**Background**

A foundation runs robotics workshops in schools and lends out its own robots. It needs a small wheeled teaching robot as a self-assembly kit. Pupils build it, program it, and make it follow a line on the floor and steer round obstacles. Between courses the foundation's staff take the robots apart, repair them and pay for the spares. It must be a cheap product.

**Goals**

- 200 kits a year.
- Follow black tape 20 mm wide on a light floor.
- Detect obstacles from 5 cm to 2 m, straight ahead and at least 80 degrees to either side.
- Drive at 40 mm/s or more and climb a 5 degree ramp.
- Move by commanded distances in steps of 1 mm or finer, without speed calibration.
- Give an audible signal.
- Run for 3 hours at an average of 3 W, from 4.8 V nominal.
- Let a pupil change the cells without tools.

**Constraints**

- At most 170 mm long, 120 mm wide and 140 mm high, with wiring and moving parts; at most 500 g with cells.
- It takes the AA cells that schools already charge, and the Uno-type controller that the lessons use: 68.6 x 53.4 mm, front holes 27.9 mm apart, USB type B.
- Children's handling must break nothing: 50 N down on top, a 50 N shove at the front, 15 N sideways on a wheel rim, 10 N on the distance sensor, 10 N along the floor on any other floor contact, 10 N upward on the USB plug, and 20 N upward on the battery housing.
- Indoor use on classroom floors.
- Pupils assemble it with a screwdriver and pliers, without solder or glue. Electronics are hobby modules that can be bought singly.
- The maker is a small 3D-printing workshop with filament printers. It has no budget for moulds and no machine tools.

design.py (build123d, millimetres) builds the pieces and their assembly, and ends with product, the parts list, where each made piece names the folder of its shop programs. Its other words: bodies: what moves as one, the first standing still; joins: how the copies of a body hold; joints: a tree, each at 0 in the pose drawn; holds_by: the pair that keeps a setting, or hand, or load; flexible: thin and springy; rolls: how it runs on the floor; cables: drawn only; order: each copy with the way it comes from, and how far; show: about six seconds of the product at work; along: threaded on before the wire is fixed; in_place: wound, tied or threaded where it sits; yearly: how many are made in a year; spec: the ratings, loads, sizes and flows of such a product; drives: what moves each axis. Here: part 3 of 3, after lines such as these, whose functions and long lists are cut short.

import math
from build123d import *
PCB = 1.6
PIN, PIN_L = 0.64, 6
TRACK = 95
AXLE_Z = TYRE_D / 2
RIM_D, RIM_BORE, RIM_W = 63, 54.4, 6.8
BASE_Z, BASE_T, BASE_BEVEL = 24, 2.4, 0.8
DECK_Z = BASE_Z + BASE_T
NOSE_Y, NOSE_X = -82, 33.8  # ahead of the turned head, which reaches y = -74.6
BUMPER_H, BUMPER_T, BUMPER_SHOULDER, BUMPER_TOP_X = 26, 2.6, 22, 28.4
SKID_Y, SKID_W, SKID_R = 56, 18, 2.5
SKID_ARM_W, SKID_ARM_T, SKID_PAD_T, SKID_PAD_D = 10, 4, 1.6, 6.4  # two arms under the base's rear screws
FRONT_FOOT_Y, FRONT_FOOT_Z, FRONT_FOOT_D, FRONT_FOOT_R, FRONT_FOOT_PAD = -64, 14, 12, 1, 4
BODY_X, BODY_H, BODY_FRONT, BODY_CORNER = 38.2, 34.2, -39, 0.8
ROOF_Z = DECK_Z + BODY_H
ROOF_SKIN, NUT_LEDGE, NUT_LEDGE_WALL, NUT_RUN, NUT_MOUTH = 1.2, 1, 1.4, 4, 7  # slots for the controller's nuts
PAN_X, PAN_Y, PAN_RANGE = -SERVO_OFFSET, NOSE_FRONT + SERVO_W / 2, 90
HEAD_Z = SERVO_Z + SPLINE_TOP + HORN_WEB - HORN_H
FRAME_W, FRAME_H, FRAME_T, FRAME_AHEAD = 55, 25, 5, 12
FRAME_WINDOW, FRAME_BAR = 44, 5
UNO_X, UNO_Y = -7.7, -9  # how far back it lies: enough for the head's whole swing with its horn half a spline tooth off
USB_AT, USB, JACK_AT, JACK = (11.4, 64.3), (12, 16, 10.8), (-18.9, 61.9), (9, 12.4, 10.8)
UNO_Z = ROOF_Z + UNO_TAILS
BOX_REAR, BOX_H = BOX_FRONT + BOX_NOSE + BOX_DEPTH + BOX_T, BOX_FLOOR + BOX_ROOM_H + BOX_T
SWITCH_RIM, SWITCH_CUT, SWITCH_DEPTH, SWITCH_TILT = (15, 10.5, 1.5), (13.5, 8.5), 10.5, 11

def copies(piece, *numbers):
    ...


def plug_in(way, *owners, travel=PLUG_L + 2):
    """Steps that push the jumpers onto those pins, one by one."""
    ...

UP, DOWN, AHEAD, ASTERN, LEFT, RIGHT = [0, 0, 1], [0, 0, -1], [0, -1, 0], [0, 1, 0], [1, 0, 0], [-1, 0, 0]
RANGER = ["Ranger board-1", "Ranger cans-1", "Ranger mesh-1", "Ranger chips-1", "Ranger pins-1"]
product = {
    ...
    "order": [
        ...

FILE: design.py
        {"group": "body", "steps": [
            {"put": ["Body-1"]},
            *[{"put": [nut], "path": [[0, -NUT_RUN - NUT_MOUTH / 2, 0], [0, 0, -8], [10, 0, 0], [0, 0, -30]]} for nut in copies("Thin nut", 1, 2)],
            {"put": ["Controller board-1", "Controller sockets-1", "Controller metal-1"], "from": UP, "travel": 20},
            {"put": copies("Screw", 15, 16), "from": UP, "travel": 25},
            {"put": copies("Nut", 15, 18), "from": ASTERN, "travel": 25},
            {"put": copies("Nut", 16, 17), "from": AHEAD, "travel": 30},
            {"put": ["Nut-11"], "from": RIGHT, "travel": 12},
            {"put": ["Nut-12"], "from": LEFT, "travel": 12},
            {"put": ["Nut-13"], "from": ASTERN, "travel": 10},
            {"put": ["Stepper motor-1", "Stepper cover-1", "Stepper shaft-1"], "from": DOWN, "travel": 35},
            {"put": copies("Motor screw", 1, 2), "from": LEFT, "travel": 25},
            {"put": ["Stepper motor-2", "Stepper cover-2", "Stepper shaft-2"], "from": DOWN, "travel": 35},
            {"put": copies("Motor screw", 3, 4), "from": RIGHT, "travel": 25},
            {"put": ["Servo case-1", "Servo output-1"], "from": AHEAD, "travel": 20},
            {"put": ["Buzzer-1", "Buzzer pins-1"], "from": LEFT, "travel": 10},
            *plug_in(LEFT, "Buzzer pins-1", travel=PIN_L + 2),
        ]},
        {"put": copies("Motor plug", 1, 2), "from": UP, "travel": 20},
        {"put": ["@body"], "from": UP, "travel": 40},
        {"put": copies("Screw", 11, 12), "from": DOWN, "travel": 15},
        {"put": ["Skid-1"], "from": DOWN, "travel": 15},
        {"put": ["Screw-13"], "from": DOWN, "travel": 30},
        {"group": "battery", "steps": [
            {"put": ["Battery box-1"]},
            {"put": ["Nut-14"], "from": RIGHT, "travel": 12},
            {"put": ["Switch housing-1", "Switch rocker-1"], "from": ASTERN, "travel": 20},
            {"put": copies("Spade terminal", 1, 2), "from": AHEAD, "travel": 35},
            {"put": ["Cable tie-1"], "in_place": "tied"},
        ]},
        {"put": ["@battery"], "from": ASTERN, "travel": 50},
        {"put": ["Screw-14"], "from": DOWN, "travel": 30},
        {"group": "cells", "steps": [
            {"put": ["Cell holder-1", "Holder contacts-1", "Fuse-1"]},
            {"put": copies("Cell", 1, 3), "from": UP, "travel": 20},
            {"put": copies("Cell", 2, 4), "from": DOWN, "travel": 20},
        ]},
        {"put": ["@cells"], "from": LEFT, "travel": 65},
        *[step for n, way in ((1, LEFT), (2, RIGHT)) for step in (
            {"group": f"wheel {n}", "steps": [
                {"put": [f"Wheel-{n}"]},
                {"put": [f"Tyre-{n}"], "from": way, "travel": 10},
                {"put": [f"Hub insert-{n}"], "from": way, "travel": 12},
            ]},
            {"put": [f"@wheel {n}"], "from": way, "travel": 15})],
        {"group": "head", "steps": [
            {"put": ["Sensor frame-1"]},
            {"put": ["Servo horn-1"], "from": DOWN, "travel": 10},
            {"put": RANGER, "from": UP, "travel": 25},
        ]},
        {"put": ["@head"], "from": UP, "travel": 20},
        {"put": ["Horn screw-1"], "from": UP, "travel": 35},
        {"put": ["Shield board-1", "Shield headers-1", "Shield pins-1", "Shield terminal-1"], "from": UP, "travel": 30},
        {"put": ["Servo plug-1"], "from": UP, "travel": 20},
        *plug_in(UP, "Shield pins-1", "Ranger pins-1"),
    ],
    "show": [
        {"move": {"switch": 2 * SWITCH_TILT}, "seconds": 0.3},
        {"move": {"pan": 70}, "seconds": 0.7},
        {"move": {"pan": -70}, "seconds": 1},
        {"move": {"pan": 0, "roll": 120}, "seconds": 2.4},
        {"move": {"pan": 40}, "seconds": 0.5},
        {"move": {"pan": 0, "roll": 50}, "seconds": 1.4},
    ],
    "spec": {"grams": 450, "volts": 4.8, "watts": 3, "run_hours": 3,
             "loads": [  # a child's handling: a hand on the roof, a shove on the bumper, knocks on head, skid, front foot and rim, a lift on the USB plug and on the box
                 {"on": "Body-1", "newtons": 50, "way": DOWN, "at": [0, (BODY_FRONT + UNO_Y) / 2, ROOF_Z]},
                 {"on": "Base-1", "newtons": 50, "way": ASTERN, "at": [0, NOSE_Y, BASE_Z + BUMPER_SHOULDER]},
                 {"on": "Sensor frame-1", "newtons": 10, "way": ASTERN, "at": [PAN_X + FRAME_WINDOW / 2, PAN_Y - FRAME_AHEAD - FRAME_T, HEAD_Z + FRAME_H / 2]},
                 {"on": "Skid-1", "newtons": 10, "way": AHEAD, "at": [0, SKID_Y, 0]},
                 {"on": "Front foot-1", "newtons": 10, "way": ASTERN, "at": [0, FRONT_FOOT_Y - (FRONT_FOOT_D + SKID_PAD_D) / 4, FRONT_FOOT_Z]},
                 {"on": "Wheel-1", "newtons": 15, "way": RIGHT, "at": [(TRACK + RIM_W) / 2, 0, AXLE_Z + RIM_BORE / 2]},
                 {"on": "Controller metal-1", "newtons": 10, "way": UP, "at": [UNO_X + USB_AT[0], UNO_Y + USB_AT[1] + USB[1] / 2, UNO_Z + PCB]},
                 {"on": "Battery box-1", "newtons": 20, "way": UP, "at": [BODY_X, BOX_REAR, DECK_Z + BOX_H]},
             ]},
}
